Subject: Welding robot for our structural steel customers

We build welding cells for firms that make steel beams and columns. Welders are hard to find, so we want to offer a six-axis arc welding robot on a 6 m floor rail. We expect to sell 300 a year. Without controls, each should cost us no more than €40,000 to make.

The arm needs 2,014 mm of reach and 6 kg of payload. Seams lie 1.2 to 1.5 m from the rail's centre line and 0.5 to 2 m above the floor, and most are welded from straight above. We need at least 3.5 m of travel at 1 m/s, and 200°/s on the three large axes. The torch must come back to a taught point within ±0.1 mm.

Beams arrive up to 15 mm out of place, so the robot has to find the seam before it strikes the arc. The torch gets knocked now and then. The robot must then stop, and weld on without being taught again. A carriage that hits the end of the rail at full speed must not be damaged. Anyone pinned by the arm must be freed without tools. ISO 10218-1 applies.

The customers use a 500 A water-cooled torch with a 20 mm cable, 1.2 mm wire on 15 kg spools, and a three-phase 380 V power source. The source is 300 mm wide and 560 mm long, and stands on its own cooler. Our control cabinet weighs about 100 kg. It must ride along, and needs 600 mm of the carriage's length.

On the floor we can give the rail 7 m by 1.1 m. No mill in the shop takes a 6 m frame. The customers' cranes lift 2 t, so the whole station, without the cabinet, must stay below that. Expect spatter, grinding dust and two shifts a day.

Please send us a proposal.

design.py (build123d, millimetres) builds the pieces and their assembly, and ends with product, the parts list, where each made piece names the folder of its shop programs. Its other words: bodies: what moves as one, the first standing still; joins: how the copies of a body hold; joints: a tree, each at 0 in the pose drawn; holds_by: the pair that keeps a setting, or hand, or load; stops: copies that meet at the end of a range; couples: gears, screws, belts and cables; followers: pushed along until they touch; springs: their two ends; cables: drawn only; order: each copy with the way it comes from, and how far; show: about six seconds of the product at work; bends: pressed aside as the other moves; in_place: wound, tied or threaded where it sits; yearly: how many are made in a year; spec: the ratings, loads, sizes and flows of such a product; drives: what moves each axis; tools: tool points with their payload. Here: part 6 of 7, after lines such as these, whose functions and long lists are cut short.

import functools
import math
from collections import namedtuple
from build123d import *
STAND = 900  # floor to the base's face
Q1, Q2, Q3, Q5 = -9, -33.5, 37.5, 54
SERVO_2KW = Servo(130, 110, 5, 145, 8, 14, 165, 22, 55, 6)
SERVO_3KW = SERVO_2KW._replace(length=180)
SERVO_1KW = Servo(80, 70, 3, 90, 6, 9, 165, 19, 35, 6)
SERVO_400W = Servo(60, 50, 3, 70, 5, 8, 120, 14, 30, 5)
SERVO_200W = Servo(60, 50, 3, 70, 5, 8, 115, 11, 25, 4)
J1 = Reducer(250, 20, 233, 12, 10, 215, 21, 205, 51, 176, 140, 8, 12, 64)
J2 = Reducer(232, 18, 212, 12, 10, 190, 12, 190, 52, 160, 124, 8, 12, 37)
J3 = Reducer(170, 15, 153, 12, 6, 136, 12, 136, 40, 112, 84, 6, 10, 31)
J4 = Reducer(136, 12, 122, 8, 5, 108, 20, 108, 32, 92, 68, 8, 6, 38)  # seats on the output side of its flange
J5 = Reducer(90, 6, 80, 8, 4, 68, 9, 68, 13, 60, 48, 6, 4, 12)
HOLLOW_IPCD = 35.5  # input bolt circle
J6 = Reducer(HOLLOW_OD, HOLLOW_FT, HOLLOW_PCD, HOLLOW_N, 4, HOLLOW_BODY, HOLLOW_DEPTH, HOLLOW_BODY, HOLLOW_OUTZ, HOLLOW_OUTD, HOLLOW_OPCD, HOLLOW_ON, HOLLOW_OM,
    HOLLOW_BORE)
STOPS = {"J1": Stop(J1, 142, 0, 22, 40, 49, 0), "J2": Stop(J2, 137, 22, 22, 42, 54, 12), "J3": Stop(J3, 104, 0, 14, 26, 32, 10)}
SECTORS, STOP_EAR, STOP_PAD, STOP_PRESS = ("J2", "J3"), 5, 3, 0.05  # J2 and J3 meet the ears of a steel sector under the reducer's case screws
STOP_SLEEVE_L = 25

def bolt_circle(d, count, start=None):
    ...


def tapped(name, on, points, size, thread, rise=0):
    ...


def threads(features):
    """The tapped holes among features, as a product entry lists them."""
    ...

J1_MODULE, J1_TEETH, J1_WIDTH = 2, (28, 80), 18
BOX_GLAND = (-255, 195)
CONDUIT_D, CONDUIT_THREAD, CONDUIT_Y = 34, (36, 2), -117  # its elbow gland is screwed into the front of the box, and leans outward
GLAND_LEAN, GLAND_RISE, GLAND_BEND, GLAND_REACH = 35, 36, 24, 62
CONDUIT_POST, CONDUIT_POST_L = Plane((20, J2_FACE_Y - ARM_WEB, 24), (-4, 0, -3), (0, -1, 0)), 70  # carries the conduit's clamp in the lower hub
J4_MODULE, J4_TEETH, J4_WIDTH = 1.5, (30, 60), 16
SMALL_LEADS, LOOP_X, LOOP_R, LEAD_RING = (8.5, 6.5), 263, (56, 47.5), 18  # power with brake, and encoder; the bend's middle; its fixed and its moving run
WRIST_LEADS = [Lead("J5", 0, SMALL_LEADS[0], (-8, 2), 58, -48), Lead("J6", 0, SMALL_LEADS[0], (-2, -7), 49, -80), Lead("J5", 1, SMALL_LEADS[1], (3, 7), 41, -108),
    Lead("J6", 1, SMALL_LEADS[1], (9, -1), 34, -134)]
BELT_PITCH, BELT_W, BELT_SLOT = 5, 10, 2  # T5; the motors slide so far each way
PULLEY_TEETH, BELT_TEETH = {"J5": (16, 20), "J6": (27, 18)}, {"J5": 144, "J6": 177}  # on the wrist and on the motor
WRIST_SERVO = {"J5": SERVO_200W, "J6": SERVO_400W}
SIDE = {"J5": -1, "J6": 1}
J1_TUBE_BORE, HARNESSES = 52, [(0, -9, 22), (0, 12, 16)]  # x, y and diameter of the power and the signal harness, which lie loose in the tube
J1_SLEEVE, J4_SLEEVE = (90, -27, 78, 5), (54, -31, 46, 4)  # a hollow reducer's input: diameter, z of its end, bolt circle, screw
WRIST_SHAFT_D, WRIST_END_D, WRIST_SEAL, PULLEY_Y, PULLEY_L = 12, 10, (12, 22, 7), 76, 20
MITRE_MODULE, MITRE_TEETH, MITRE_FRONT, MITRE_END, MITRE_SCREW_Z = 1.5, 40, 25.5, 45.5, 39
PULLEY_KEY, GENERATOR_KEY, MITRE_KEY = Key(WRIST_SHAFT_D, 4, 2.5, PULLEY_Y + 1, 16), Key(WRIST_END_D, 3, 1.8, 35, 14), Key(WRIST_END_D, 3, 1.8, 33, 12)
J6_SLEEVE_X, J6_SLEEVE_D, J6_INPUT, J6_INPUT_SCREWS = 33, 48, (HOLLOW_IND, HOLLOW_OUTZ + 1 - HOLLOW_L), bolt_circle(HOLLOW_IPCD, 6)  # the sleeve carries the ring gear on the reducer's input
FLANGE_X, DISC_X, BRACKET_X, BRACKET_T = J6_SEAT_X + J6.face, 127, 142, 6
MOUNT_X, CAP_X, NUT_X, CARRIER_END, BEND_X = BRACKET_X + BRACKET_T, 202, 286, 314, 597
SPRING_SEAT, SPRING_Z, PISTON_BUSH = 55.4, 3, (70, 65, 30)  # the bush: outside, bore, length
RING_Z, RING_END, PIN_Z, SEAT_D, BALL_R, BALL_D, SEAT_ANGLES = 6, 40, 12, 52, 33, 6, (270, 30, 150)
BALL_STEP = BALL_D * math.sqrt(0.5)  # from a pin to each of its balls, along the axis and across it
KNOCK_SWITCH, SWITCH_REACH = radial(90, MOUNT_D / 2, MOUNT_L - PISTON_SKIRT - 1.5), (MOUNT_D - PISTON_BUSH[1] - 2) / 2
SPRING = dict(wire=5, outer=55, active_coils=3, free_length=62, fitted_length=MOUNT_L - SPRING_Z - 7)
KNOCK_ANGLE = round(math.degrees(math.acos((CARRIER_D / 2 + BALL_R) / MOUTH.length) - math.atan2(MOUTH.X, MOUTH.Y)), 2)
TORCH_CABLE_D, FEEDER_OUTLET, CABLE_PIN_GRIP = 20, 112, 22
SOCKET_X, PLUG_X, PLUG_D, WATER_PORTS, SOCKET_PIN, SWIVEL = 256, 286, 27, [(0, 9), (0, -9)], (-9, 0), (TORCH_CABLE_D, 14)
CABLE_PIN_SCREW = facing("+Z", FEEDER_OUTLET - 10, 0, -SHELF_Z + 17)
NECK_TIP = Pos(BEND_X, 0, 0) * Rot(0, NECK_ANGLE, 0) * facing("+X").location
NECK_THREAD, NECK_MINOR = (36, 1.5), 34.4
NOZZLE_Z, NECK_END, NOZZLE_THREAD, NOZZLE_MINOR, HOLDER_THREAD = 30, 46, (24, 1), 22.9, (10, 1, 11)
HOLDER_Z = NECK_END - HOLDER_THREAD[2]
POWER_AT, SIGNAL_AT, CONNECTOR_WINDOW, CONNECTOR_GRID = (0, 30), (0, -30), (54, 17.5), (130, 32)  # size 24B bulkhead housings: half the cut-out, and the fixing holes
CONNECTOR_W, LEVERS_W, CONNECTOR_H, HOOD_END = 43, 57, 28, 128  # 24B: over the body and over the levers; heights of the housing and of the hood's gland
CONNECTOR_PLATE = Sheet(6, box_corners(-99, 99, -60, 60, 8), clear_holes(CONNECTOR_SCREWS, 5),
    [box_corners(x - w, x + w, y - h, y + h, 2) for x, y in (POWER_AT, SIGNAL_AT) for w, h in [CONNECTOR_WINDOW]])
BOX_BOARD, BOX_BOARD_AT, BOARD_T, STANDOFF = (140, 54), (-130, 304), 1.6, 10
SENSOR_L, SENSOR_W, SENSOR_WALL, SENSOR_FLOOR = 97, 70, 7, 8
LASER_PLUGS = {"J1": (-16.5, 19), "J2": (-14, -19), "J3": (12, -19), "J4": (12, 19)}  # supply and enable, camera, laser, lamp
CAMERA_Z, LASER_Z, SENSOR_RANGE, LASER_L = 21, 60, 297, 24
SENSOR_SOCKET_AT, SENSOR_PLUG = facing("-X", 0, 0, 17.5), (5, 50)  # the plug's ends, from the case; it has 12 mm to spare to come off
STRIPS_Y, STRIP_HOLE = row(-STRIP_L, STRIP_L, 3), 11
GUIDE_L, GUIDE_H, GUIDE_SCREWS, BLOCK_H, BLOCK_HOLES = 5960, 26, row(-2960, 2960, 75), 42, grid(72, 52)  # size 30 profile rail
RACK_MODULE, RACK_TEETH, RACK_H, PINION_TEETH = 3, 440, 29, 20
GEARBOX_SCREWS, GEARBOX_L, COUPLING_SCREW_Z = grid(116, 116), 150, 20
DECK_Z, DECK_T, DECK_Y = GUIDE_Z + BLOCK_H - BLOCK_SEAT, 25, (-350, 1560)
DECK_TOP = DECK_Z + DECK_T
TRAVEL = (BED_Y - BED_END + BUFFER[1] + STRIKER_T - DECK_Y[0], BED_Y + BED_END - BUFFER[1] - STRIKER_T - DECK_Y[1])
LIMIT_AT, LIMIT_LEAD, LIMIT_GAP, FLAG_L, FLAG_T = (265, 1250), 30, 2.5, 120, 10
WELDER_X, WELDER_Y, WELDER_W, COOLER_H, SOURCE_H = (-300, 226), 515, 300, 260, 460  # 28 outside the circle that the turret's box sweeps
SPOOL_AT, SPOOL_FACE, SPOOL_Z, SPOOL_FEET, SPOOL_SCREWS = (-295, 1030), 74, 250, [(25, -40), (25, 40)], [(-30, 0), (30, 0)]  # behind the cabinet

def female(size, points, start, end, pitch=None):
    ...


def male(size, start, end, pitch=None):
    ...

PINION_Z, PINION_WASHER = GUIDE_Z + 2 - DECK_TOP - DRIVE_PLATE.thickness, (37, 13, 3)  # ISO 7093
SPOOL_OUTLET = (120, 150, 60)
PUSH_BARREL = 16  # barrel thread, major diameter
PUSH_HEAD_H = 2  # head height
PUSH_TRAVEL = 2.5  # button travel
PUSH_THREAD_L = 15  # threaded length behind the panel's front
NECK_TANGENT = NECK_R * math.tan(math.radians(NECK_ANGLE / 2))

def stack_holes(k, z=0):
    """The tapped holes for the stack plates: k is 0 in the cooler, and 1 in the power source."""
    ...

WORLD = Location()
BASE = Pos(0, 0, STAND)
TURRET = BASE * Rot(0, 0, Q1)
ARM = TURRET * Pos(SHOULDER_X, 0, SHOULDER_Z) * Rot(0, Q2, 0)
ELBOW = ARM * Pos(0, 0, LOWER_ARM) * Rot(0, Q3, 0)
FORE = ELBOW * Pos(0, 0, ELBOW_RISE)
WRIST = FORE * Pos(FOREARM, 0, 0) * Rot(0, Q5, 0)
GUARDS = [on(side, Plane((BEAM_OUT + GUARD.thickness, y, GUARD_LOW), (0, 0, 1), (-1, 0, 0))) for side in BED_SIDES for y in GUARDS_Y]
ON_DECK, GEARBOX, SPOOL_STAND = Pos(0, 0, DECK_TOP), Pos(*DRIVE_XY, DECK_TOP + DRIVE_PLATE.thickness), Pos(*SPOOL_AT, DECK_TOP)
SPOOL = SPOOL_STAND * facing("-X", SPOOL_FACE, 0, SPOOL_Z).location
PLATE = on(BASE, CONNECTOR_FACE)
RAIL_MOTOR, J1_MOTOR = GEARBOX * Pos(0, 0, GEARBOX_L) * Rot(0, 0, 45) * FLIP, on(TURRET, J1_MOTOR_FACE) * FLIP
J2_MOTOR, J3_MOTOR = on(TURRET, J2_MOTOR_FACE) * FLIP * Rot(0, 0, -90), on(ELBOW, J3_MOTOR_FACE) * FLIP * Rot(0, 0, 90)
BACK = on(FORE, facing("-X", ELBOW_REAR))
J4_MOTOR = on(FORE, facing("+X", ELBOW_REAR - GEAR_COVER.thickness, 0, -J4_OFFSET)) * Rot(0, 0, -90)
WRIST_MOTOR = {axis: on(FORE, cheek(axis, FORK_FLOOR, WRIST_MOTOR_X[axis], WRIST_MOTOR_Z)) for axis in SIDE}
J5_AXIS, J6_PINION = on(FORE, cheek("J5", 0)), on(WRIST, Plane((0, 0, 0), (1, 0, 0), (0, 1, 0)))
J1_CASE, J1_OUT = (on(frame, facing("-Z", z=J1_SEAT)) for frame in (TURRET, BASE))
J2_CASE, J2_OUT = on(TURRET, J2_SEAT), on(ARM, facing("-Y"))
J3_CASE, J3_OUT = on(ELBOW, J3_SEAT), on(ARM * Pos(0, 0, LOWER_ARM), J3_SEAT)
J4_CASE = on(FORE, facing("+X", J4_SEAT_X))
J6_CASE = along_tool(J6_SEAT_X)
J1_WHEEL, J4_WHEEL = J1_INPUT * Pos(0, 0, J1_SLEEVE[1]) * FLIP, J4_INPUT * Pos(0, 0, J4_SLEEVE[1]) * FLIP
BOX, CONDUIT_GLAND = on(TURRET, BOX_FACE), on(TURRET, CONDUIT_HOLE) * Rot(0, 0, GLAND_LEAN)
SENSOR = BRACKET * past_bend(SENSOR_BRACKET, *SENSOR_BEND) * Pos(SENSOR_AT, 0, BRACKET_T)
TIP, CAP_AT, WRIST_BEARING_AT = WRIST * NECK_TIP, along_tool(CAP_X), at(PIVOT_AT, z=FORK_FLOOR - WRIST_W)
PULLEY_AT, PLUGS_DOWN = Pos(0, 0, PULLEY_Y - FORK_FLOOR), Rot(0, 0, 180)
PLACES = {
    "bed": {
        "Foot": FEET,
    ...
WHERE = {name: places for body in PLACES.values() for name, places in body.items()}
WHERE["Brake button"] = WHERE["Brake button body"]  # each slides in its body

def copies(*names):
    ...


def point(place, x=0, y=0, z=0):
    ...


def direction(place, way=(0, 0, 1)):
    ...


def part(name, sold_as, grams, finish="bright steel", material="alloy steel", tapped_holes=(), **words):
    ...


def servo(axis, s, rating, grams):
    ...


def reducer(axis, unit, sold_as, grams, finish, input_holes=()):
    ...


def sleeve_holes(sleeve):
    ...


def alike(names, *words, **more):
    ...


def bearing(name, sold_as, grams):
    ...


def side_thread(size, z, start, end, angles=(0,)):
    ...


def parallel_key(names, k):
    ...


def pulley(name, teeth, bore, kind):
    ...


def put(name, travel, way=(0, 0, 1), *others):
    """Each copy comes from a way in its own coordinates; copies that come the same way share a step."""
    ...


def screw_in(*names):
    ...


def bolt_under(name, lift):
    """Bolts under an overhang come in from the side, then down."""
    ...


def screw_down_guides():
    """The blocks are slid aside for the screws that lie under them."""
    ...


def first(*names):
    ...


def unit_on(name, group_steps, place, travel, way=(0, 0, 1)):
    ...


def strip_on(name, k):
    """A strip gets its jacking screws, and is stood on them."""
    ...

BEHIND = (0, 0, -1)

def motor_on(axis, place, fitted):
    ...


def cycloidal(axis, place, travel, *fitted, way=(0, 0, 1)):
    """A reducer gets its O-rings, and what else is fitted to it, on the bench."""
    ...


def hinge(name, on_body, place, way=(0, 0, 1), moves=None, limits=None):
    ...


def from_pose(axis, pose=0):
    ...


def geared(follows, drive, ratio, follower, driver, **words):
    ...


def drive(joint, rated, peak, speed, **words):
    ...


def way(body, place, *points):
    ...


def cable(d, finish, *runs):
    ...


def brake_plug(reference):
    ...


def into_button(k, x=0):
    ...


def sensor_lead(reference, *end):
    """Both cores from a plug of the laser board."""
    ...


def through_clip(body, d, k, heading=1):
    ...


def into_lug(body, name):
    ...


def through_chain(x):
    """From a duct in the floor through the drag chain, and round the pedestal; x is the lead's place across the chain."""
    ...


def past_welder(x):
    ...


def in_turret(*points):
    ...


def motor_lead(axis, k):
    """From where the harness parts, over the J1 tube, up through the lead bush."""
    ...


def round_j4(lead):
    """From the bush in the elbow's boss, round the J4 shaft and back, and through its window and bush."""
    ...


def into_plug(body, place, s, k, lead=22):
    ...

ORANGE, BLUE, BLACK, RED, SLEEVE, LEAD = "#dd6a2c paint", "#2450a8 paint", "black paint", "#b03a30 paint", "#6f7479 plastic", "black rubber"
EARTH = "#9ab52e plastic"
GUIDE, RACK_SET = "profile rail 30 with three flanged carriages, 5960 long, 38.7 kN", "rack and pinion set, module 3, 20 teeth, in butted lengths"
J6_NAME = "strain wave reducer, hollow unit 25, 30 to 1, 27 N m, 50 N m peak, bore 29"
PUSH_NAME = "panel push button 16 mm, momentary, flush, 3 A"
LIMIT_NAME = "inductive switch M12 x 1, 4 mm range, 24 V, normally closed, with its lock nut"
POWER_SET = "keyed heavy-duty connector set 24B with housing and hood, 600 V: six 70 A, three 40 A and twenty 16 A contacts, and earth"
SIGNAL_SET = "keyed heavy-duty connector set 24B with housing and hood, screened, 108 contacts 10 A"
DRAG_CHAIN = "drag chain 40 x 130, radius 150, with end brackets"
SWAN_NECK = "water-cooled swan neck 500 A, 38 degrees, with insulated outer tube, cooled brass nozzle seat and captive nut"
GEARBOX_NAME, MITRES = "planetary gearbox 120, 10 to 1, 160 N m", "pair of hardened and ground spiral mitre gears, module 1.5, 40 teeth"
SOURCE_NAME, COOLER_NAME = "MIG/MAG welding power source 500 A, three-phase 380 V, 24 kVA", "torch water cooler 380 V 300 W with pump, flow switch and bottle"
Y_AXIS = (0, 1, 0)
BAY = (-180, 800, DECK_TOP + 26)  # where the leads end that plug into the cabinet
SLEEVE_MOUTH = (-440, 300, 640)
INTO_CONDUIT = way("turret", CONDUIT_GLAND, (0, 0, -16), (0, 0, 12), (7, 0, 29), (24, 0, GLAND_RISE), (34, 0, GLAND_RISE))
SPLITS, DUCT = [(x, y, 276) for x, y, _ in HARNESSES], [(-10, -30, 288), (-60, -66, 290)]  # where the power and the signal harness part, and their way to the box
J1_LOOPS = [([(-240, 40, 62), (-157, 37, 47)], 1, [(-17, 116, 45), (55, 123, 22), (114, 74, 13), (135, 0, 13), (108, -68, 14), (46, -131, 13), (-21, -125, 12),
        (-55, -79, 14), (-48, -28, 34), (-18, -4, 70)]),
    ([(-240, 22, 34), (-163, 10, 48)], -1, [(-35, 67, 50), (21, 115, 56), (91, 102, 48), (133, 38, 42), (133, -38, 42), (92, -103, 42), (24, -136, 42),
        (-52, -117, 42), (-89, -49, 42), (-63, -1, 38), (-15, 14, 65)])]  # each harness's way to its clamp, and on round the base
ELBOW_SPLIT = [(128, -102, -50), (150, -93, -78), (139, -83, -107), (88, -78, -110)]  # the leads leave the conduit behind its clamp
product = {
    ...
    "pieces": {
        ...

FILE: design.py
        "Base dowel": {"bought": "ISO2338 12x24"}, "Gear cover dowel": {"bought": "ISO2338 5x20"}, "Mount dowel": {"bought": "ISO2338 5x20"},
        "Flange dowel": {"bought": "ISO2338 6x16"}, "Seat ball": {"bought": "BALL 6"}, "Levelling nut": {"bought": "ISO4035 M16", "finish": "zinc steel"},
        **part("Mount pin", "hardened dowel pin 6 m6 x 18, steel, ISO 8734", 4, "ground steel", "bearing steel"),
        **part("Piston bush", "wrapped composite bush 65 x 70 x 30, PTFE-lined", 120, "grey steel", "steel"),
        "Drive plate washer": {"bought": "ISO7089 M12"}, "Forearm washer": {"bought": "ISO7089 M6"}, "Disc washer": {"bought": "ISO7089 M6"},
        **part("Mitre shim", "shim ring DIN 988, 10 x 16 x 0.5", 0.5, material="steel"), **part("Mitre washer", "large washer ISO 7093 M4", 0.8, material="steel"),
        "J2 output washer": {"bought": "ISO7089 M12", "finish": ORANGE}, "J3 output washer": {"bought": "ISO7089 M10", "finish": ORANGE},  # 300 HV; they spread the screws' preload on the aluminium
        **alike(("Bed lock washer", "Earth lock washer"), "toothed lock washer DIN 6798 A for M6", 0.4, "zinc steel", "spring steel"),
        **part("Pinion washer", "large washer ISO 7093 M12", 22, "zinc steel", "steel"),
        **servo("Rail", SERVO_2KW, "2 kW 6.4 N m", 9000), **servo("J1", SERVO_2KW, "2 kW 6.4 N m", 9000), **servo("J2", SERVO_3KW, "3 kW 9.55 N m", 11000),
        **servo("J3", SERVO_1KW, "1 kW 3.18 N m", 3700),
        **servo("J4", SERVO_400W, "400 W 1.27 N m", 1700), **servo("J5", SERVO_200W, "200 W 0.64 N m", 1300), **servo("J6", SERVO_400W, "400 W 1.27 N m", 1700),
        **reducer("J1", J1, "hollow two-stage cycloidal reducer size 100, 36.75 to 1, 980 N m", (7400, 11000, 1000), "grey steel", sleeve_holes(J1_SLEEVE)),
        **reducer("J2", J2, "two-stage cycloidal reducer size 100, 121 to 1, 1000 N m", (4900, 8300, 290), ORANGE),
        **reducer("J3", J3, "two-stage cycloidal reducer size 42, 141 to 1, 412 N m", (2400, 3450, 130), ORANGE),
        **reducer("J4", J4, "hollow two-stage cycloidal reducer size 10, 27 to 1, 98 N m", (1340, 1780, 280), "grey steel", sleeve_holes(J4_SLEEVE)),
        **reducer("J5", J5, "flat strain wave reducer size 20, 100 to 1, 28 N m", (420, 200, 29), "grey steel"),
        **part("J6 reducer case", J6_NAME, 1428, "grey steel"),
        **part("J6 reducer output", J6_NAME, 420, material="bearing steel",
            tapped_holes=female(4, bolt_circle(J6.out_circle, J6.out_count, 0), J6.face, J6.face - 6)),
        **part("J6 reducer generator", J6_NAME, 200, tapped_holes=female(3, bolt_circle(HOLLOW_IPCD, 6, 0), J6_INPUT[1], J6_INPUT[1] + 4.5)),
        **part("Rail gearbox case", GEARBOX_NAME, 4500, BLACK, tapped_holes=female(8, bolt_circle(SERVO_2KW.circle, 4, 0), GEARBOX_L, GEARBOX_L - 20)),
        **part("Rail gearbox output", GEARBOX_NAME, 3200, tapped_holes=female(12, [(0, 0)], PINION_Z + 0.5, PINION_Z + 22)),
        **part("Rail gearbox input", GEARBOX_NAME, 400, tapped_holes=side_thread(5, COUPLING_SCREW_Z, 13.8, 20)),
        **part("Strip resin", "steel-filled epoxy levelling resin, poured", 4600, "dark grey plastic", "epoxy"),
        **part("Rack", RACK_SET, 24000, "grey steel"), **part("Rack pinion", RACK_SET, 450),
        **part("Guide rail", GUIDE, 26500, "ground steel", "bearing steel"),
        **part("Guide block", GUIDE, 1090, "ground steel", "bearing steel", female(10, BLOCK_HOLES, BLOCK_H, BLOCK_H - 16)),
        **part("Buffer", "cellular polyurethane crane buffer 100 x 100 with M12 stud, 700 J", 560, LEAD, "rubber", male(12, 0, -16)),
        **part("Limit switch", LIMIT_NAME, 30, "nickel", "brass", male(12, 0, 65, 1)), **part("Limit switch nut", LIMIT_NAME, 4, "nickel", "brass", female(12, [(0, 0)], 0, 4, 1)),
        **part("Diamond dowel", "hardened and ground diamond dowel pin 12 x 28, shank s6", 21, "ground steel", "bearing steel"), "Strip washer": {"bought": "ISO7089 M8"},
        **part("Gear cover diamond dowel", "hardened and ground diamond dowel pin 5 x 16, shank s6", 2, "ground steel", "bearing steel"),
        **part("Drag chain", DRAG_CHAIN, 7700, "dark grey plastic", "PA6-GF30"),
        **part("Drag chain loop", DRAG_CHAIN, 2000, "dark grey plastic", "PA6-GF30"),
        **part("Spool holder", "wire spool holder with brake hub and cover, and its 15 kg spool of 1.2 mm wire", 17500, "black plastic", "ABS",
            female(10, SPOOL_SCREWS, 0, 18)),
        **part("Conduit gland", "swivel elbow gland M36 x 2 for 34 mm corrugated conduit, with locking claws and seals, IP66", 85, "black plastic", "PA6",
            male(CONDUIT_THREAD[0], 0, -12, CONDUIT_THREAD[1])),
        **part("Bracket grommet", "rubber bush 30 x 36", 3, LEAD, "rubber EPDM"),
        **part("Harness bush", "nylon bell-mouth bush for a 52 mm tube", 9, "black plastic", "PA6"),
        **part("Wrist lead bush", "split rubber cable grommet 30, two holes 8.5 and two 6.5", 8, LEAD, "rubber NBR"),
        **part("J4 lead bush", "split rubber cable grommet 48, five holes", 22, LEAD, "rubber NBR"),
        **part("Power harness clip", "cable clamp 22, rubber-lined steel, M6", 18, "zinc steel", "steel"),
        **part("Signal harness clip", "cable clamp 16, rubber-lined steel, M6", 14, "zinc steel", "steel"),
        **part("Conduit post", f"male hexagon standoff M6 x {CONDUIT_POST_L}", 80, "zinc steel", "steel", male(6, 0, -10) + female(6, [(0, 0)], CONDUIT_POST_L, CONDUIT_POST_L - 12)),
        **{k: v for axis, stop in STOPS.items() for k, v in part(f"{axis} stop sleeve",
            f"polyurethane rubber sleeve {stop.pin} x {stop.pin + 2 * STOP_PAD} x {STOP_SLEEVE_L}, 90 Shore A", round(stop.pin / 3), LEAD, "rubber").items()},
        **part("Base drain plug", "screw plug DIN908 M12x1.5 with its sealing ring", 14, "zinc steel", "steel", male(12, 0, -10, 1.5)),
        **part("Lead bush", "split rubber cable grommet 30, four holes", 9, LEAD, "rubber EPDM"),
        **part("J4 tube bush", "rubber bush 28 x 31", 2, LEAD, "rubber NBR"), **part("J6 tube bush", "rubber bush 22 x 25", 2, LEAD, "rubber NBR"),
        **part("Arm clip", "cable clamp 40, rubber-lined steel, M6", 30, "zinc steel", "steel"),
        **part("Box clip", "cable clamp 10, rubber-lined steel, M6", 9, "zinc steel", "steel"),
        **alike(("Elbow clip", "Cover clip", "Conduit clip"), "cable clamp 35, rubber-lined steel, M6", 27, "zinc steel", "steel"),
        **alike(("Earth lug", "Bed earth lug"), "insulated earth lug for an M6 screw and 6 mm2 wire", 2, "yellow plastic", "copper"),
        **bearing("J4 bearing", "sealed thin section bearing 80 x 100 x 10", 150), **bearing("Wrist bearing", "sealed thin section bearing 65 x 85 x 10", 125),
        **{f"{axis} bearing {ring} ring": {"bought": "BEARING 6001"} for axis in SIDE for ring in ("inner", "outer")},
        **{f"J5 second bearing {ring} ring": {"bought": "BEARING 6900"} for ring in ("inner", "outer")},
        **part("J1 seal", "shaft seal 60 x 80 x 8", 25, LEAD, "rubber NBR"), **part("J4 seal", "shaft seal 35 x 52 x 7", 12, LEAD, "rubber NBR"),
        **part("J6 seal", "shaft seal 28 x 38 x 4", 4, LEAD, "rubber NBR"),
        **alike(("J5 shaft seal", "J6 shaft seal"), "shaft seal 12 x 22 x 7", 3, LEAD, "rubber NBR"),
        **alike(("Turret grease nipple", "Elbow grease nipple", "Wrist grease nipple"), "grease nipple M8x1, DIN 71412 A, straight", 4.4, "zinc steel", "zinc steel",
            male(8, 0, -5.5, 1)),
        **alike(("Arm drain plug", "J4 drain plug", "Wrist drain plug"), "screw plug DIN908 M8x1 with its sealing ring", 5, "zinc steel", "steel",
            male(8, 0, -7, 1)),

        **pulley("J5 motor pulley", PULLEY_TEETH["J5"][1], SERVO_200W.shaft, "flanged"), **pulley("J5 pulley", PULLEY_TEETH["J5"][0], WRIST_SHAFT_D, "plain"),
        **pulley("J6 motor pulley", PULLEY_TEETH["J6"][1], SERVO_400W.shaft, "flanged"), **pulley("J6 pulley", PULLEY_TEETH["J6"][0], WRIST_SHAFT_D, "plain"),
        **parallel_key(("J5 pulley key", "J6 pulley key"), PULLEY_KEY), **parallel_key(["Generator key"], GENERATOR_KEY), **parallel_key(["Mitre key"], MITRE_KEY),
        **{k: v for axis, teeth in BELT_TEETH.items()
            for k, v in part(f"{axis} belt", f"timing belt T5, 10 wide, endless, {teeth * BELT_PITCH} long", 18, LEAD, "rubber", flexible=True).items()},
        **part("Mitre pinion", MITRES + ", bore 10", 190, tapped_holes=side_thread(4, MITRE_SCREW_Z, WRIST_END_D / 2, 15)),
        **part("Mitre ring gear", MITRES + ", bore 48", 190, tapped_holes=side_thread(4, MITRE_SCREW_Z, J6_SLEEVE_D / 2, 29)),
        **part("Base connector", POWER_SET, 420, "aluminium", "aluminium"), **part("Power hood", POWER_SET, 420, "aluminium", "aluminium"),
        **part("Signal connector", SIGNAL_SET, 350, "aluminium", "aluminium"), **part("Signal hood", SIGNAL_SET, 350, "aluminium", "aluminium"),
        **part("Brake button body", PUSH_NAME, 13.7, "stainless steel", "stainless steel 304", male(PUSH_BARREL, 0, -PUSH_THREAD_L, 1)),
        **part("Brake button", PUSH_NAME, 2.3, "stainless steel", "stainless steel 304"),
        **part("Button guard", "guard ring for a 16 mm push button", 5, "aluminium", "aluminium"),
        **part("Laser lamp", "panel LED lamp M8 x 1, yellow, 10 mA", 4, "nickel", "brass", male(8, 0, -12, 1)),
        **alike(("Arm plug", "Elbow plug"), "rubber hole plug 32", 4, LEAD, "rubber NBR"),
        **part("Box gland", "cable gland M20", 18, "black plastic", "PA6", male(20, 0, -10, 1.5)),
        **alike(("Box standoff", "Sensor standoff"), "male hexagon standoff M3 x 10", 2, "brass", "brass", male(3, 0, -3) + female(3, [(0, 0)], STANDOFF, 3)),
        **part("Wire feeder", "four-roll robot wire feeder 24 V 90 W with gas valve, its drive insulated from its case", 4500, "dark grey paint", "aluminium",
            threads([tapped("pin screw", CABLE_PIN_SCREW, [(0, 0)], 6, 7)])),
        **part("Cable socket", "endless rotary socket, crimped on the front end of the water-cooled 500 A torch cable", 140, "brass", "brass"),
        **part("Cable pin", "20 mm feeder pin, crimped on the rear end of the water-cooled 500 A torch cable", 75, "brass", "brass"),
        **part("Boot band", "worm-drive hose clamp DIN 3017, 80 to 100 x 9", 28, "stainless steel", "stainless steel 304"),
        **part("Torch neck", SWAN_NECK, 850, BLACK, "copper", [{"male": False, "d": HOLDER_THREAD[0], "pitch": HOLDER_THREAD[1],
            "from": point(NECK_TIP, z=NECK_END - 3), "to": point(NECK_TIP, z=HOLDER_Z - 1)}]),
        **part("Nozzle seat", SWAN_NECK, 16, "brass", "brass", male(NOZZLE_THREAD[0], 44, 32, NOZZLE_THREAD[1])),
        **part("Neck nut", SWAN_NECK, 90, "black plastic", "PA6-GF30", female(NECK_THREAD[0], [(0, 0)], 9, 31, NECK_THREAD[1])),
        **part("Spatter guard", "ceramic spatter guard for the 500 A neck", 4, "white plastic", "ceramic"),
        **part("Knock switch", "inductive switch M8 x 1, 2 mm range, 24 V, normally closed", 12, BLACK, "stainless steel", male(8, 0, -SWITCH_REACH, 1)),
        **part("Contact tip", "contact tip M8 for 1.2 mm wire", 18, "copper", "copper", male(8, 78, 70)),
        **part("Seam camera", "seam camera module 5 V, 1440 x 1080 pixels of 3.45 um, 25 mm lens, 660 nm filter, M16 x 1 nose", 40, BLACK, "aluminium",
            male(16, -0.5, -SENSOR_WALL, 1)),
        **part("Line laser", "line laser 660 nm 3.3 V 100 mW, focused at 300 mm, M12 x 1", 12, "brass", "brass", male(12, -1, -1 - LASER_L, 1)),
        **part("Sensor plug", "straight moulded plug M12, 8 poles, IEC 61076-2-101", 16, "grey plastic", "TPU", female(12, [(0, 0)], SENSOR_PLUG[0], 13, 1)),
        **part("Sensor socket", "keyed panel socket M12, 8 poles", 18, "nickel", "brass", male(16, 0, -9, 1.5) + male(12, 13, 4, 1)),
        **part("Cooler case", COOLER_NAME, 17000, BLACK, "steel", threads(stack_holes(0))), **part("Cooler frame", COOLER_NAME, 2000, "#b8432a plastic", "ABS"),
        **part("Cooler bottle", COOLER_NAME, 1000, "white plastic", "HDPE"),
        **part("Power source case", SOURCE_NAME, 48000, BLACK, "steel", threads(stack_holes(1, COOLER_H))),
        **part("Power source frame", SOURCE_NAME, 4000, "#b8432a plastic", "ABS"), **part("Power source panel", SOURCE_NAME, 1000, "dark grey plastic", "PC"),
    },
    "bodies": {**{body: copies(*names) for body, names in PLACES.items()}, **{f"button {k}": [copy] for k, copy in enumerate(copies("Brake button"), 1)}},
    "joins": [
        *[[foot, f"Beam-{k // 6 + 1}", "weld"] for k, foot in enumerate(copies("Foot"))],  # MAG fillet welds
        *[[gusset, other, "weld"] for k, gusset in enumerate(copies("Foot gusset")) for other in (f"Foot-{k // 2 + 1}", f"Beam-{k // 12 + 1}")],
        *[[piece, beam, "weld"] for piece in copies("Cross member") for beam in copies("Beam")],
        *[[stub, other, "weld"] for k, stub in enumerate(copies("Buffer stub")) for other in (f"Beam-{k % 2 + 1}", f"End plate-{k // 2 + 1}")],
        *[[resin, beam, "glue"] for resin, beam in zip(copies("Strip resin"), copies("Beam"))],
        ["Pedestal tube-1", "Pedestal foot-1", "weld"], ["Pedestal tube-1", "Pedestal top-1", "weld"],
        *[[gusset, other, "weld"] for k, gusset in enumerate(copies("Pedestal gusset"))
            for other in ("Pedestal tube-1", "Pedestal foot-1" if k < 8 else "Pedestal top-1")],
        *[[piece, f"{seat}-1", "press"] for name, seat in (
            ("Base dowel", "Pedestal top"), ("Diamond dowel", "Pedestal top"), ("Gear cover dowel", "Elbow housing"), ("Gear cover diamond dowel", "Elbow housing"),
            ("Flange dowel", "Tool flange"), ("Mount dowel", "Mount housing"),
            ("Mount pin", "Seat ring"), ("Seat ball", "Mount cap"), ("Piston bush", "Mount housing"), ("J5 bearing inner ring", "J5 shaft"),
            ("J6 bearing inner ring", "J6 shaft"), ("Wrist bearing inner ring", "Wrist pivot"),
            ("J5 shaft seal", "J5 bearing housing"), ("J6 shaft seal", "Wrist pivot"),
            ("J1 seal", "Turret"), ("J4 seal", "J4 shaft"), ("J6 seal", "Wrist body"), ("Arm plug", "Lower arm"), ("Elbow plug", "Elbow housing"),
            ("Wrist lead bush", "Elbow housing"), ("J4 lead bush", "J4 shaft"), ("Mount boot", "Mount cap"),
            ("J1 stop pin", "Base"), ("J2 stop pin", "Lower arm"), ("J3 stop pin", "Lower arm"), *[(f"{axis} stop sleeve", f"{axis} stop pin") for axis in STOPS],
            ("Lead bush", "Turret"), ("Harness bush", "J1 cable tube"),
            ("Bracket grommet", "Feeder bracket"), ("J4 tube bush", "J4 cable tube"), ("J6 tube bush", "J6 cable tube"))
                for piece in copies(name)],
        ["J1 output O-ring-1", "J1 reducer carrier-1", "press"], ["J5 output O-ring-1", "J5 reducer output-1", "press"],
        *[[f"J{k} case O-ring-1", f"J{k} reducer case-1", "press"] for k in range(1, 7)],
        # Retaining compound: thin rings, and rings in aluminium. None joins the wrist to the fork, so it comes out once housing and pivot are jacked off
        *[[ring, f"{seat}-1", "glue"] for name, seat in (
            ("J4 bearing outer ring", "Elbow housing"), ("J4 bearing inner ring", "J4 shaft"), ("J5 bearing outer ring", "J5 bearing housing"),
            ("J5 second bearing outer ring", "Wrist body"), ("Wrist bearing outer ring", "Wrist body"), ("J6 bearing outer ring", "Wrist pivot"))
                for ring in copies(name)],
        ["J4 cable tube-1", "Gear cover-1", "glue"], ["J6 cable tube-1", "Tool flange-1", "glue"], ["Seat ring-1", "Torch carrier-1", "glue"],
        ["Boot band-1", "Mount boot-1", "clamp"],
    ],
    "joints": [
        {"name": "rail", "type": "slide", "on": "bed", "moves": "carriage", "at": [0, 0, DECK_Z], "axis": Y_AXIS, "range": TRAVEL},
        hinge("J1", "carriage", BASE, moves="turret", limits=from_pose("J1", Q1)),
        hinge("J2", "turret", ARM, Y_AXIS, "lower arm", from_pose("J2", Q2)),
        hinge("J3", "lower arm", ELBOW, Y_AXIS, "elbow", from_pose("J3", Q3)),
        hinge("J4", "elbow", FORE, (1, 0, 0), "forearm", from_pose("J4")),
        hinge("J5", "forearm", WRIST, Y_AXIS, "wrist", from_pose("J5", Q5)),
        hinge("J6", "wrist", WRIST, (1, 0, 0), "tool", from_pose("J6")),
        {**hinge("knock", "tool", WRIST * Pos(CAP_X + PIN_Z + BALL_STEP, 0, -BALL_R), (0, -1, 0), "torch", [0, KNOCK_ANGLE]),
            "holds_by": ["Mount piston-1", "Seat ring-1"]},
        {"name": "piston", "type": "slide", "on": "tool", "moves": "piston", "at": point(WRIST, CAP_X), "axis": direction(WRIST, (-1, 0, 0)),
            "range": [0, 7.5]},
        *[{"name": f"release {k}", "type": "slide", "on": "turret", "moves": f"button {k}", "at": point(place, z=PUSH_HEAD_H), "axis": direction(place, BEHIND),
            "range": [0, PUSH_TRAVEL]} for k, place in enumerate(WHERE["Brake button"], 1)],
        hinge("rail pinion", "carriage", GEARBOX), hinge("rail rotor", "carriage", GEARBOX), hinge("J1 gear", "turret", J1_WHEEL),
        hinge("J1 rotor", "turret", J1_MOTOR, BEHIND),
        hinge("J2 rotor", "turret", J2_MOTOR, BEHIND), hinge("J3 rotor", "elbow", J3_MOTOR, BEHIND), hinge("J4 gear", "elbow", J4_CASE),
        hinge("J4 rotor", "elbow", J4_MOTOR),
        hinge("J5 input", "forearm", J5_AXIS, BEHIND), hinge("J5 rotor", "forearm", WRIST_MOTOR["J5"], BEHIND),
        hinge("J6 input", "wrist", J6_CASE), hinge("J6 pinion", "wrist", J6_PINION), hinge("J6 rotor", "forearm", WRIST_MOTOR["J6"]),
    ],
    "stops": [{"joint": "rail", "at": end, "between": pair} for end, pair in zip(TRAVEL, (["Striker-1", "Buffer-1"], ["Striker-4", "Buffer-3"]))] + [
        {"joint": "knock", "at": 0, "between": ["Mount pin-2", "Seat ball-3"]}, {"joint": "knock", "at": KNOCK_ANGLE, "between": ["Torch carrier-1", "Mount cap-1"]}],
    "bends": [["Mount boot-1", piece] for piece in copies("Torch carrier", "Cable socket", "Socket screw")],  # its collar goes with the carrier, and what is in that
    "followers": [{"joint": "piston", "between": ["Mount piston-1", "Seat ring-1"], "toward": -1}],
    "springs": [{"copy": "Mount spring-1", "from": ["tool", point(WRIST, MOUNT_X + SPRING_Z)],
        "to": ["piston", point(WRIST, MOUNT_X + SPRING_Z + SPRING["fitted_length"])]}],
    "couples": [
        geared("rail pinion", "rail", 360 / (math.pi * RACK_MODULE * PINION_TEETH), "Rack pinion", "Rack", unit=True),
        geared("rail rotor", "rail pinion", 10, "Rail gearbox input", "Rail gearbox output", unit=True),
        geared("J1 gear", "J1", -36.75, "J1 reducer input", "J1 reducer carrier", unit=True),
        geared("J1 rotor", "J1 gear", -J1_TEETH[1] / J1_TEETH[0], "J1 pinion", "J1 gear"),
        geared("J2 rotor", "J2", 121, "J2 reducer input", "J2 reducer carrier", unit=True),
        geared("J3 rotor", "J3", -141, "J3 reducer input", "J3 reducer carrier", unit=True),
        geared("J4 gear", "J4", 27, "J4 reducer input", "J4 reducer carrier", unit=True),
        geared("J4 rotor", "J4 gear", -J4_TEETH[1] / J4_TEETH[0], "J4 pinion", "J4 gear"),
        geared("J5 input", "J5", 101, "J5 reducer generator", "J5 reducer case", unit=True),
        {"follows": "J5 rotor", "drive": "J5 input", "between": ["J5 motor pulley-1", "J5 pulley-1"], "belt": "J5 belt-1"},
        geared("J6 input", "J6", -30, "J6 reducer generator", "J6 reducer output", unit=True),
        geared("J6 pinion", "J6 input", -1, "Mitre pinion", "Mitre ring gear"),
        # The J6 motor also makes up for each turn of J5, about whose axis the mitre pinion lies; that share is left out here
        {"follows": "J6 rotor", "drive": "J6 pinion", "between": ["J6 motor pulley-1", "J6 pulley-1"], "belt": "J6 belt-1"},
    ],
    # Rated: the motor's torque times ratio and efficiency, or the reducer's rating if that is less. Ratios 105, 121, 141, 54, 80.8 and 45; no motor passes 4,800 rpm.
    # J6: 1.8 N m reach the reducer, three times its no-load drag, and the mitre gears run at 3,000 rpm at most.
    "drives": [drive("rail", 2000, 5000, 1000), drive("J1", 570, 1700, 200), drive("J2", 980, 2500, 200), drive("J3", 380, 1000, 200),
        drive("J4", 54, 160, 400), drive("J5", 28, 57, 356), drive("J6", 17, 50, 600, **{"with": "J5"})],
    "tools": [{"on": "Tool flange-1", "at": point(WRIST, DISC_X), "payload_kg": 6}],
    # The controller stands in a cabinet of its own, in the free bay of the deck, and is left out with its seven servo drivers, contactors and two-channel stop circuit.
    # Rails, all from the cabinet:
    #   230 V motor power, one driver each, peak current: rail 35 A, J1 35 A, J2 50 A, J3 18 A, J4 and J6 8 A, J5 5 A. J1 and J2 pass the base's 70 A contacts, J3 the 40 A
    #     and the wrist the 16 A ones; from there the cores (4, 2.5 and 0.75 mm2) run unbroken to the motors' plugs. The rail motor has a lead of its own
    #   24 V brakes, 0.9 A at most each, switched by each driver and cut by the stop circuit; power connector, harness and brake board, whose 33 V clamps let them close fast
    #   24 V 4 A brake release, backed by a 7 Ah battery in the cabinet; live only while the guarded 3 A button in the back of the turret's box is held down.
    #     It bears three brakes at once, 2.7 A. It feeds the rail's button beside it, by a bridge between their tabs that is left undrawn, and, fused on the brake board,
    #     the arm's six; the rail's core goes back through the signal connector and the cabinet
    #   5 V encoders, 0.15 A each, on each driver's encoder input, backed by the brake board's 3.6 V lithium cell through a diode and 220 ohms; signal connector and harness
    #   24 V 0.1 A knock switch, in the stop circuit, and 24 V 0.3 A seam sensor, whose fused board makes 5 V for the camera and 3.3 V for the laser; grey sleeve over the forearm
    #   24 V 0.1 A over-travel switch of the rail, in the stop circuit; a lead of its own across the deck
    #   24 V laser enable, through the stop circuit, the cell's door contact and a key switch: without it the class 3B laser and its lamp are off; in the sensor's lead
    # From the power source (three-phase 380 V, through the drag chain): 500 A welding current, 24 V 4 A feeder motor and gas valve; grey sleeve up the lower arm, then the torch cable
    # The welding return goes through the drag chain to the work, so no current passes the guides. Bed, deck and base each have an earth screw; the links are earthed by their motors' leads.
    # The wire comes from the spool on the carriage, and doesn't pass the chain.
    "cables": [
        # From the cabinet's bay to the base's two connectors, the rail motor, the drag chain, the power source and its cooler
        *[cable(d, LEAD, way("carriage", WORLD, BAY, (-300, 750, 470 + y), (-400, 600, 480 + y), (-500, 140 + y, 600), (-640 - y, 20, 820),
            (-640 - y, -x, STAND + 25 + y)), way("carriage", PLATE, (x, y, HOOD_END + 40), (x, y, HOOD_END + CONNECTOR_PLATE.thickness))) for d, (x, y) in ((22, POWER_AT), (16, SIGNAL_AT))],
        *[cable(d, LEAD, way("carriage", WORLD, BAY, (-170 + 14 * k, 1100, DECK_TOP + 8), (-70, 1330, DECK_TOP + 100)),
            into_plug("carriage", RAIL_MOTOR, SERVO_2KW, k, 40)) for k, d in enumerate((12, 7))],
        cable(18, LEAD, through_chain(-26), past_welder(-26)),
        cable(5, LEAD, through_chain(48), past_welder(48)),  # from the cell's door contact
        cable(5, LEAD, way("carriage", WORLD, BAY, *[(x, y, DECK_TOP + 6) for x, y in ((-160, 1080), (-60, 1220), (100, LIMIT_AT[1]), (150, LIMIT_AT[1]))]),
            way("carriage", WHERE["Limit switch"][0], (-85, 0, 62), (-50, 0, 94), (-18, 0, 102), (0, 0, 80), (0, 0, 65))),
        *[cable(d, LEAD, way("carriage", WORLD, BAY, (-290, 750, z - 60), (-370, WELDER_Y + 125, z - 10), (-345, WELDER_Y + 70, z), (WELDER_X[0] - 4, WELDER_Y + 70, z)))
            for d, z in ((22, 680), (10, 520))],
        # Protective earth
        cable(4.5, EARTH, into_lug("bed", "bed")[::-1], through_chain(32)[1:], past_welder(32)),
        cable(4.5, EARTH, way("carriage", WORLD, BAY), into_lug("carriage", "deck")),
        cable(4.5, EARTH, way("carriage", WORLD, BAY, (-310, 740, 420), (-400, 560, 440), (-470, 100, 560), (-430, -84, 850)), into_lug("carriage", "base")),
        # Power and signal harness, loose torsion cores in braid: connectors, J1 tube, and from its top on to the J1 and J2 motors and, through duct and box, the conduit.
        # They are clamped where they enter the base's round room, and lie in a free loop round it. Nothing grips them from there to the lead bush,
        # 0.95 m on, so J1's 170 degrees twist them by 180 degrees a metre at most
        *[cable(d, LEAD, way("carriage", PLATE, (*at_, -10), (*at_, -50)), way("carriage", BASE, *entry), through_clip("carriage", d, 0, heading),
            way("carriage", BASE, *loop, (0, y, 110), (0, y, 240)), in_turret(split))
          for (_, y, d), at_, split, (entry, heading, loop) in zip(HARNESSES, (POWER_AT, SIGNAL_AT), SPLITS, J1_LOOPS)],
        *[cable(d, LEAD, motor_lead("J1", k), in_turret((-10, 56, 478), (10, 150, 455)), into_plug("turret", J1_MOTOR, SERVO_2KW, k, 36)) for k, d in enumerate((10, 7))],
        *[cable(d, LEAD, motor_lead("J2", k), in_turret((16, 60, 500 + 14 * k), (20, 140 + 30 * k, 510)), into_plug("turret", J2_MOTOR, SERVO_3KW, k, 36))
          for k, d in enumerate((11, 7))],
        *[cable(d, LEAD, in_turret(split, *DUCT, (-60, -102, 296)), INTO_CONDUIT) for d, split in zip((14, 12), SPLITS)],
        # Only the brakes' cores, their release supply and the encoders' back-up end on the brake board
        *[cable(d, LEAD, in_turret(SPLITS[plug == "J2"], *DUCT), brake_plug(plug)[::-1]) for plug, d in (("J2", 4), ("J3", 7), ("J4", 4), ("J5", 4))],
        # The release supply passes the button to hold down on its way to the board; the rail's button has a lead of its own
        cable(5, LEAD, in_turret(SPLITS[0], *DUCT, (-150, -100, 270)), into_button(7, -4)), cable(5, LEAD, brake_plug("J1"), into_button(7, 4)),
        cable(4, LEAD, in_turret(SPLITS[1], *DUCT, (-150, -100, 270)), into_button(6)),
        *[cable(4, LEAD, brake_plug(plug), in_turret((-62, -104, 304)), INTO_CONDUIT) for plug in ("J6", "J7", "J8", "J9")],
        *[cable(4, LEAD, brake_plug(f"J{k + 10}"), into_button(k)) for k in range(6)],
        # Conduit: from its gland on the junction box to a clamp in the lower hub, through the lower arm, to a clamp on the elbow; on to the J3 to J6 motors
        cable(CONDUIT_D, LEAD, way("turret", CONDUIT_GLAND, (34, 0, GLAND_RISE), (GLAND_REACH - 6, 0, GLAND_RISE), (GLAND_REACH + 2, 0, GLAND_RISE)), in_turret((78, -211, 394)),
              way("lower arm", ARM, (-64, -215, -96), (8, -197, -92), (53, -176, -39)), through_clip("lower arm", 35, 3, -1),
              way("lower arm", ARM, (0, -160, 104), (-24, -158, 300), (-28, -156, 560), (-32, -135, 652),
                  (-25, -164, 725), (-31, -187, 742)),
              way("elbow", FORE, (-121, -215, -150), (-126, -163, -51), (-4, -95, -9)), through_clip("elbow", 35, 0, -1), way("elbow", FORE, ELBOW_SPLIT[0])),
        *[cable(d, LEAD, way("elbow", FORE, *ELBOW_SPLIT, (50, -80, -100), (36, 0, -102)),
            way("elbow", ELBOW, (60, 84, 98), (120 - 14 * k, 112, 42), (144 - 22 * k, 130 + 8 * k, -4), (100, 96 + 29 * k, -14)),
            into_plug("elbow", J3_MOTOR, SERVO_1KW, k, 8 + 22 * k)) for k, d in enumerate((9, 7))],
        *[cable(d, LEAD, way("elbow", FORE, *ELBOW_SPLIT, (40, -70, -92), (-39 - 16 * k, -16 + 7 * k, -118), (-35 - 18 * k, 90 - 14 * k, -112)),
            into_plug("elbow", J4_MOTOR, SERVO_400W, k)) for k, d in enumerate(SMALL_LEADS)],
        *[cable(lead.d, LEAD, way("elbow", FORE, *ELBOW_SPLIT, (50, -80, -100), (36, 0, -102), (60, 84, -100 + 4 * k), (140, 116, -88 + 8 * k), (222, 116, -78 + 8 * k)),
            round_j4(lead), into_plug("forearm", WRIST_MOTOR[lead.axis] * PLUGS_DOWN, WRIST_SERVO[lead.axis], lead.plug)) for k, lead in enumerate(WRIST_LEADS)],
        # Welding current, gas, water and wire; the sleeve hangs in a loop long enough for all of J1 and J2
        cable(40, SLEEVE, way("carriage", WORLD, (WELDER_X[0], WELDER_Y - 60, 720), SLEEVE_MOUTH, (-620, 150, 540), (-620, -200, 500), (-380, -360, 640),
            (-159, -310, 841), (-69, -296, 965), (-9, -274, 1055)), way("turret", TURRET, (104, -238, 244), (149, -255, 343), (118, -254, 462)),
            way("lower arm", ARM, (-57, -240, 128)), through_clip("lower arm", 40, 0), through_clip("lower arm", 40, 1),
            way("lower arm", ARM, (-46, -240, 664)), way("elbow", FORE, (-190, -250, -160), (-330, -120, -40), (-260, -10, 0), (-166, 0, 0))),
        cable(17, LEAD, through_chain(-4), way("carriage", WORLD, (-360, 270, 500), (-400, WELDER_Y - 60, 700), (-370, WELDER_Y, 770), (WELDER_X[0], WELDER_Y, 780))),
        cable(12, LEAD, through_chain(16), way("carriage", WORLD, (-340, 200, 500), SLEEVE_MOUTH)),
        cable(10, LEAD, way("carriage", SPOOL, SPOOL_OUTLET, (SPOOL_OUTLET[0] + 80, *SPOOL_OUTLET[1:])), way("carriage", WORLD, (-400, 620, 690), SLEEVE_MOUTH)),
        *[cable(9, finish, way("carriage", WORLD, (WELDER_X[0], WELDER_Y + y, 450), (-380, WELDER_Y + y - 20, 480), SLEEVE_MOUTH))
            for finish, y in (("blue plastic", -40), ("red plastic", -10))],
        *[cable(9, "blue plastic", way("elbow", FORE, (-250, -44, -6), (-200, -50, 30 + 9 * k), (-98, -50, 60 + 10 * k), (10, -46, 34 + 10 * k),
            (34, -10, 14 + 6 * k))) for k in range(2)],
        # Torch cable: current, gas, both water hoses and the wire's liner, which goes on to the contact tip. It ends in the rotary socket, so J6 doesn't twist it.
        # Its wave in the open fork holds 80 mm of slack, which at either end of J5 becomes a bow of three diameters' radius over or under the wrist
        cable(TORCH_CABLE_D, LEAD, way("elbow", FORE, (35, 0, 0), (80, 0, 0), (190, 0, 0)),
            way("forearm", FORE, (400, 0, 0), (590, 0, 2), (690, -24, -56), (790, -10, -30), (860, 22, 40), (935, 26, 76), (1000, 6, 62)),
            way("wrist", WRIST, (-30, 0, 3), (12, 0, 0), (30, 0, 0)), way("tool", WRIST, (130, 0, 0), (196, 0, 0)), way("torch", WRIST, (SOCKET_X - SWIVEL[1], 0, 0))),
        cable(4, "bright steel", way("torch", WRIST, (SOCKET_X, 0, 0), (BEND_X - 30, 0, 0), (BEND_X - NECK_TANGENT, 0, 0)),
            way("torch", TIP, (0, 0, NECK_TANGENT), (0, 0, 30), (0, 0, 70))),
        cable(1.2, "copper", way("torch", TIP, (0, 0, 70), (0, 0, 118))),  # the wire stands out of the nozzle
        # Sensor and knock switch. The sleeve slides in its clamps as J4 turns; both leads are coiled cords that pay out of it for J5 and J6, drawn straight
        cable(32, SLEEVE, way("elbow", FORE, (-290, -130, -30), (-154, -132, 41), (131, -130, -18)), through_clip("elbow", 35, 1, -1),
              way("forearm", FORE, (469, -98, -40), (570, -116, -4)), through_clip("forearm", 35, 2, -1),
              way("forearm", FORE, (716, -122, 42), (808, -118, 78), (852, -70, 102), (888, -16, 68), (960, -28, -40), (1030, -28, -118))),
        cable(7, "grey plastic", way("forearm", FORE, (1030, -28, -118)), way("tool", WRIST, (104, -8, -76)),
            way("tool", WHERE["Sensor plug"][0], (0, 0, SENSOR_PLUG[1] + 5), (0, 0, SENSOR_PLUG[1]))),
        cable(4, LEAD, way("forearm", FORE, (1030, -28, -118)), way("tool", WRIST, (160, -66, -40), (168, -62, 30), (170, -20, 76)),
            way("tool", WHERE["Knock switch"][0], (0, 0, 20), (0, 0, 8))),
        *sensor_lead("J1", 9, 22), *sensor_lead("J2", 60, CAMERA_Z + 6), *sensor_lead("J3", 72, LASER_Z + 3),
        cable(1.5, "yellow plastic", way("tool", WHERE["Laser board"][0], *[(LASER_PLUGS["J1"][0] + 5, LASER_PLUGS["J1"][1], z) for z in (4, 12)]),
            way("tool", SENSOR, (9, -2.5, 22))),  # enable
        cable(3, LEAD, way("tool", WHERE["Laser board"][0], *[(*LASER_PLUGS["J4"], z) for z in (4, 14)]), way("tool", WHERE["Laser lamp"][0], (0, 0, -20), (0, 0, -12))),
        cable(3, "grey plastic", way("tool", SENSOR, (9, 0, 23), (34, 4, 36), (60, 4, 28))),  # the camera's data
        cable(10, LEAD, way("turret", BOX, (*BOX_GLAND, 0), (*BOX_GLAND, 34)), in_turret((-226, -204, 197), (-184, -180, 202)),
            through_clip("turret", 10, 0, -1), in_turret((-70, -186, 206), (4, -205, 208), (96, -228, 236))),
    ],
    "order": [
        *first("Foot"), *put("Beam", 250), *put("Cross member", 250), *put("Foot gusset", 150, Y_AXIS),
        *put("Buffer stub", 250), *put("End plate", 60), *put("Levelling nut", 30), *screw_in("Levelling screw"),
        *[step for k in range(len(STRIPS_Y)) for step in strip_on("Guide strip", k) + strip_on("Rack strip", k)], *put("Strip washer", 15), *screw_in("Strip screw"),
        {"put": copies("Strip resin"), "in_place": "poured"}, *put("Limit flag", 20), *screw_in("Flag screw"),
        *put("Buffer", 30), *put("Bed earth lug", 15), *put("Bed lock washer", 15), *screw_in("Bed earth screw"), *put("Chain tray", 300),
        *screw_in("Tray screw"), *put("Drag chain", 300, (0, 0, 1), "Drag chain loop"), *screw_in("Chain screw"),
        *put("Guide rail", 120, (0, 0, 1), "Guide block"), *screw_down_guides(), *put("Rack", 120), *screw_in("Rack screw"),
        {"put": ["Deck-1"], "path": [[0, 0, 40], [0, 150, 0], [0, 0, 150]]}, *screw_in("Deck screw"), *put("Tow bracket", 150, Y_AXIS), *screw_in("Tow screw"),
        *put("Limit switch", 70), *put("Limit switch nut", 25),
        *unit_on("rail gearbox", first("Rail gearbox case", "Rail gearbox output") + put("Drive plate", 90, BEHIND) + screw_in("Gearbox screw")
            + put("Rack pinion", 40, BEHIND) + put("Pinion washer", 10) + screw_in("Pinion screw"), WORLD, 150),
        *put("Drive plate washer", 15), *screw_in("Drive plate screw"),
        *put("Spool bracket", 60), *screw_in("Spool bracket screw"), *put("Spool holder", 350, (0, 1, 0)), *screw_in("Spool holder screw"),
        *motor_on("Rail", RAIL_MOTOR, put("Rail gearbox input", 70) + screw_in("Coupling screw")),
        *unit_on("pedestal", first("Pedestal foot") + put("Pedestal tube", 60) + put("Pedestal top", 60) + put("Pedestal gusset", 120, (1, 0, 0)), WORLD, 150),
        *bolt_under("Pedestal bolt", 50), *put("Base dowel", 30), *put("Diamond dowel", 30),
        {"put": copies("Striker"), "path": [[0, 0, 40], [-60, 0, 0], [0, 0, 300]]}, *screw_in("Striker screw"),
        *[{"put": [guard], "from": direction(place, BEHIND), "travel": 100} for guard, place in zip(copies("Guard"), GUARDS)], *screw_in("Guard screw"),
        *put("Cooler case", 150, (0, 0, 1), "Cooler frame", "Cooler bottle"), *screw_in("Cooler screw"),
        *unit_on("base and turret", [
            *first("Turret"), *put("J1 seal", 130),
            *cycloidal("J1", J1_CASE, 100, put("J1 gear", 30), screw_in("J1 gear screw")),
            *put("J1 drain O-ring", 15),
            *unit_on("base", first("Base") + put("J1 stop pin", 70) + put("J1 stop sleeve", 35) + put("Base drain plug", 20), BASE, 60, BEHIND),
            *screw_in("J1 output screw"), *unit_on("J1 tube", first("J1 cable tube") + put("Harness bush", 20), BASE, 280, BEHIND), *screw_in("J1 tube screw"),
            *put("Power harness clip", 70), *put("Signal harness clip", 70), *put("Harness clip screw", 80)], WORLD, 100),
        *bolt_under("Base bolt", 50),
        *put("Connector plate", 30), *screw_in("Connector plate screw"), *put("Base connector", 40, (0, 0, 1), "Power hood"), *put("Signal connector", 40, (0, 0, 1), "Signal hood"),
        *screw_in("Connector screw"), *put("Earth lug", 40),
        *put("Earth lock washer", 15), *screw_in("Earth screw"),
        *put("Turret grease nipple", 100), *put("Lead bush", 30),
        *motor_on("J1", J1_MOTOR, put("J1 pinion", 70) + screw_in("J1 pinion screw")),
        *cycloidal("J2", J2_CASE, 120), *motor_on("J2", J2_MOTOR, put("J2 reducer input", 70) + screw_in("J2 input screw")),
        *unit_on("lower arm", first("Lower arm") + [step for axis in SECTORS for step in put(f"{axis} stop pin", 60) + put(f"{axis} stop sleeve", 35)], ARM, 200, (0, -1, 0)),
        *put("J2 output washer", 80), *screw_in("J2 output screw"), *put("Arm plug", 30), *put("Arm clip", 20),
        *screw_in("Arm clip screw"), *put("Arm drain plug", 120), *put("Conduit post", 130), *put("Conduit clip", 70), *screw_in("Conduit clip screw"),
        *unit_on("elbow", [
            *first("Elbow housing"), *cycloidal("J3", J3_CASE, 60),
            *cycloidal("J4", J4_CASE, 300, unit_on("J4 shaft", first("J4 shaft") + put("J4 seal", 20) + put("J4 drain plug", 15) + put("J4 lead bush", 50), J4_CASE, 30),
                screw_in("J4 output screw"), put("J4 gear", 30), screw_in("J4 gear screw"), way=BEHIND),
            *put("Gear cover dowel", 20), *put("Gear cover diamond dowel", 20), *put("J4 bearing outer ring", 30, (0, 0, 1), "J4 bearing inner ring"),
            *unit_on("gear cover", first("Gear cover") + put("J4 cable tube", 120, BEHIND) + put("J4 tube bush", 15), BACK, 130), *screw_in("Gear cover screw"),  # on flange sealant
            *put("Elbow grease nipple", 110), *put("Elbow plug", 30), *put("Wrist lead bush", 40), *put("Elbow clip", 20), *screw_in("Elbow clip screw"),
            *motor_on("J3", J3_MOTOR, put("J3 reducer input", 50) + screw_in("J3 input screw")),
            *motor_on("J4", J4_MOTOR, put("J4 pinion", 50) + screw_in("J4 pinion screw"))], ARM, 120, Y_AXIS),
        *put("J3 output washer", 80), *screw_in("J3 output screw"), *put("Forearm", 60, (1, 0, 0)), *put("Forearm washer", 240), *screw_in("Forearm screw"),
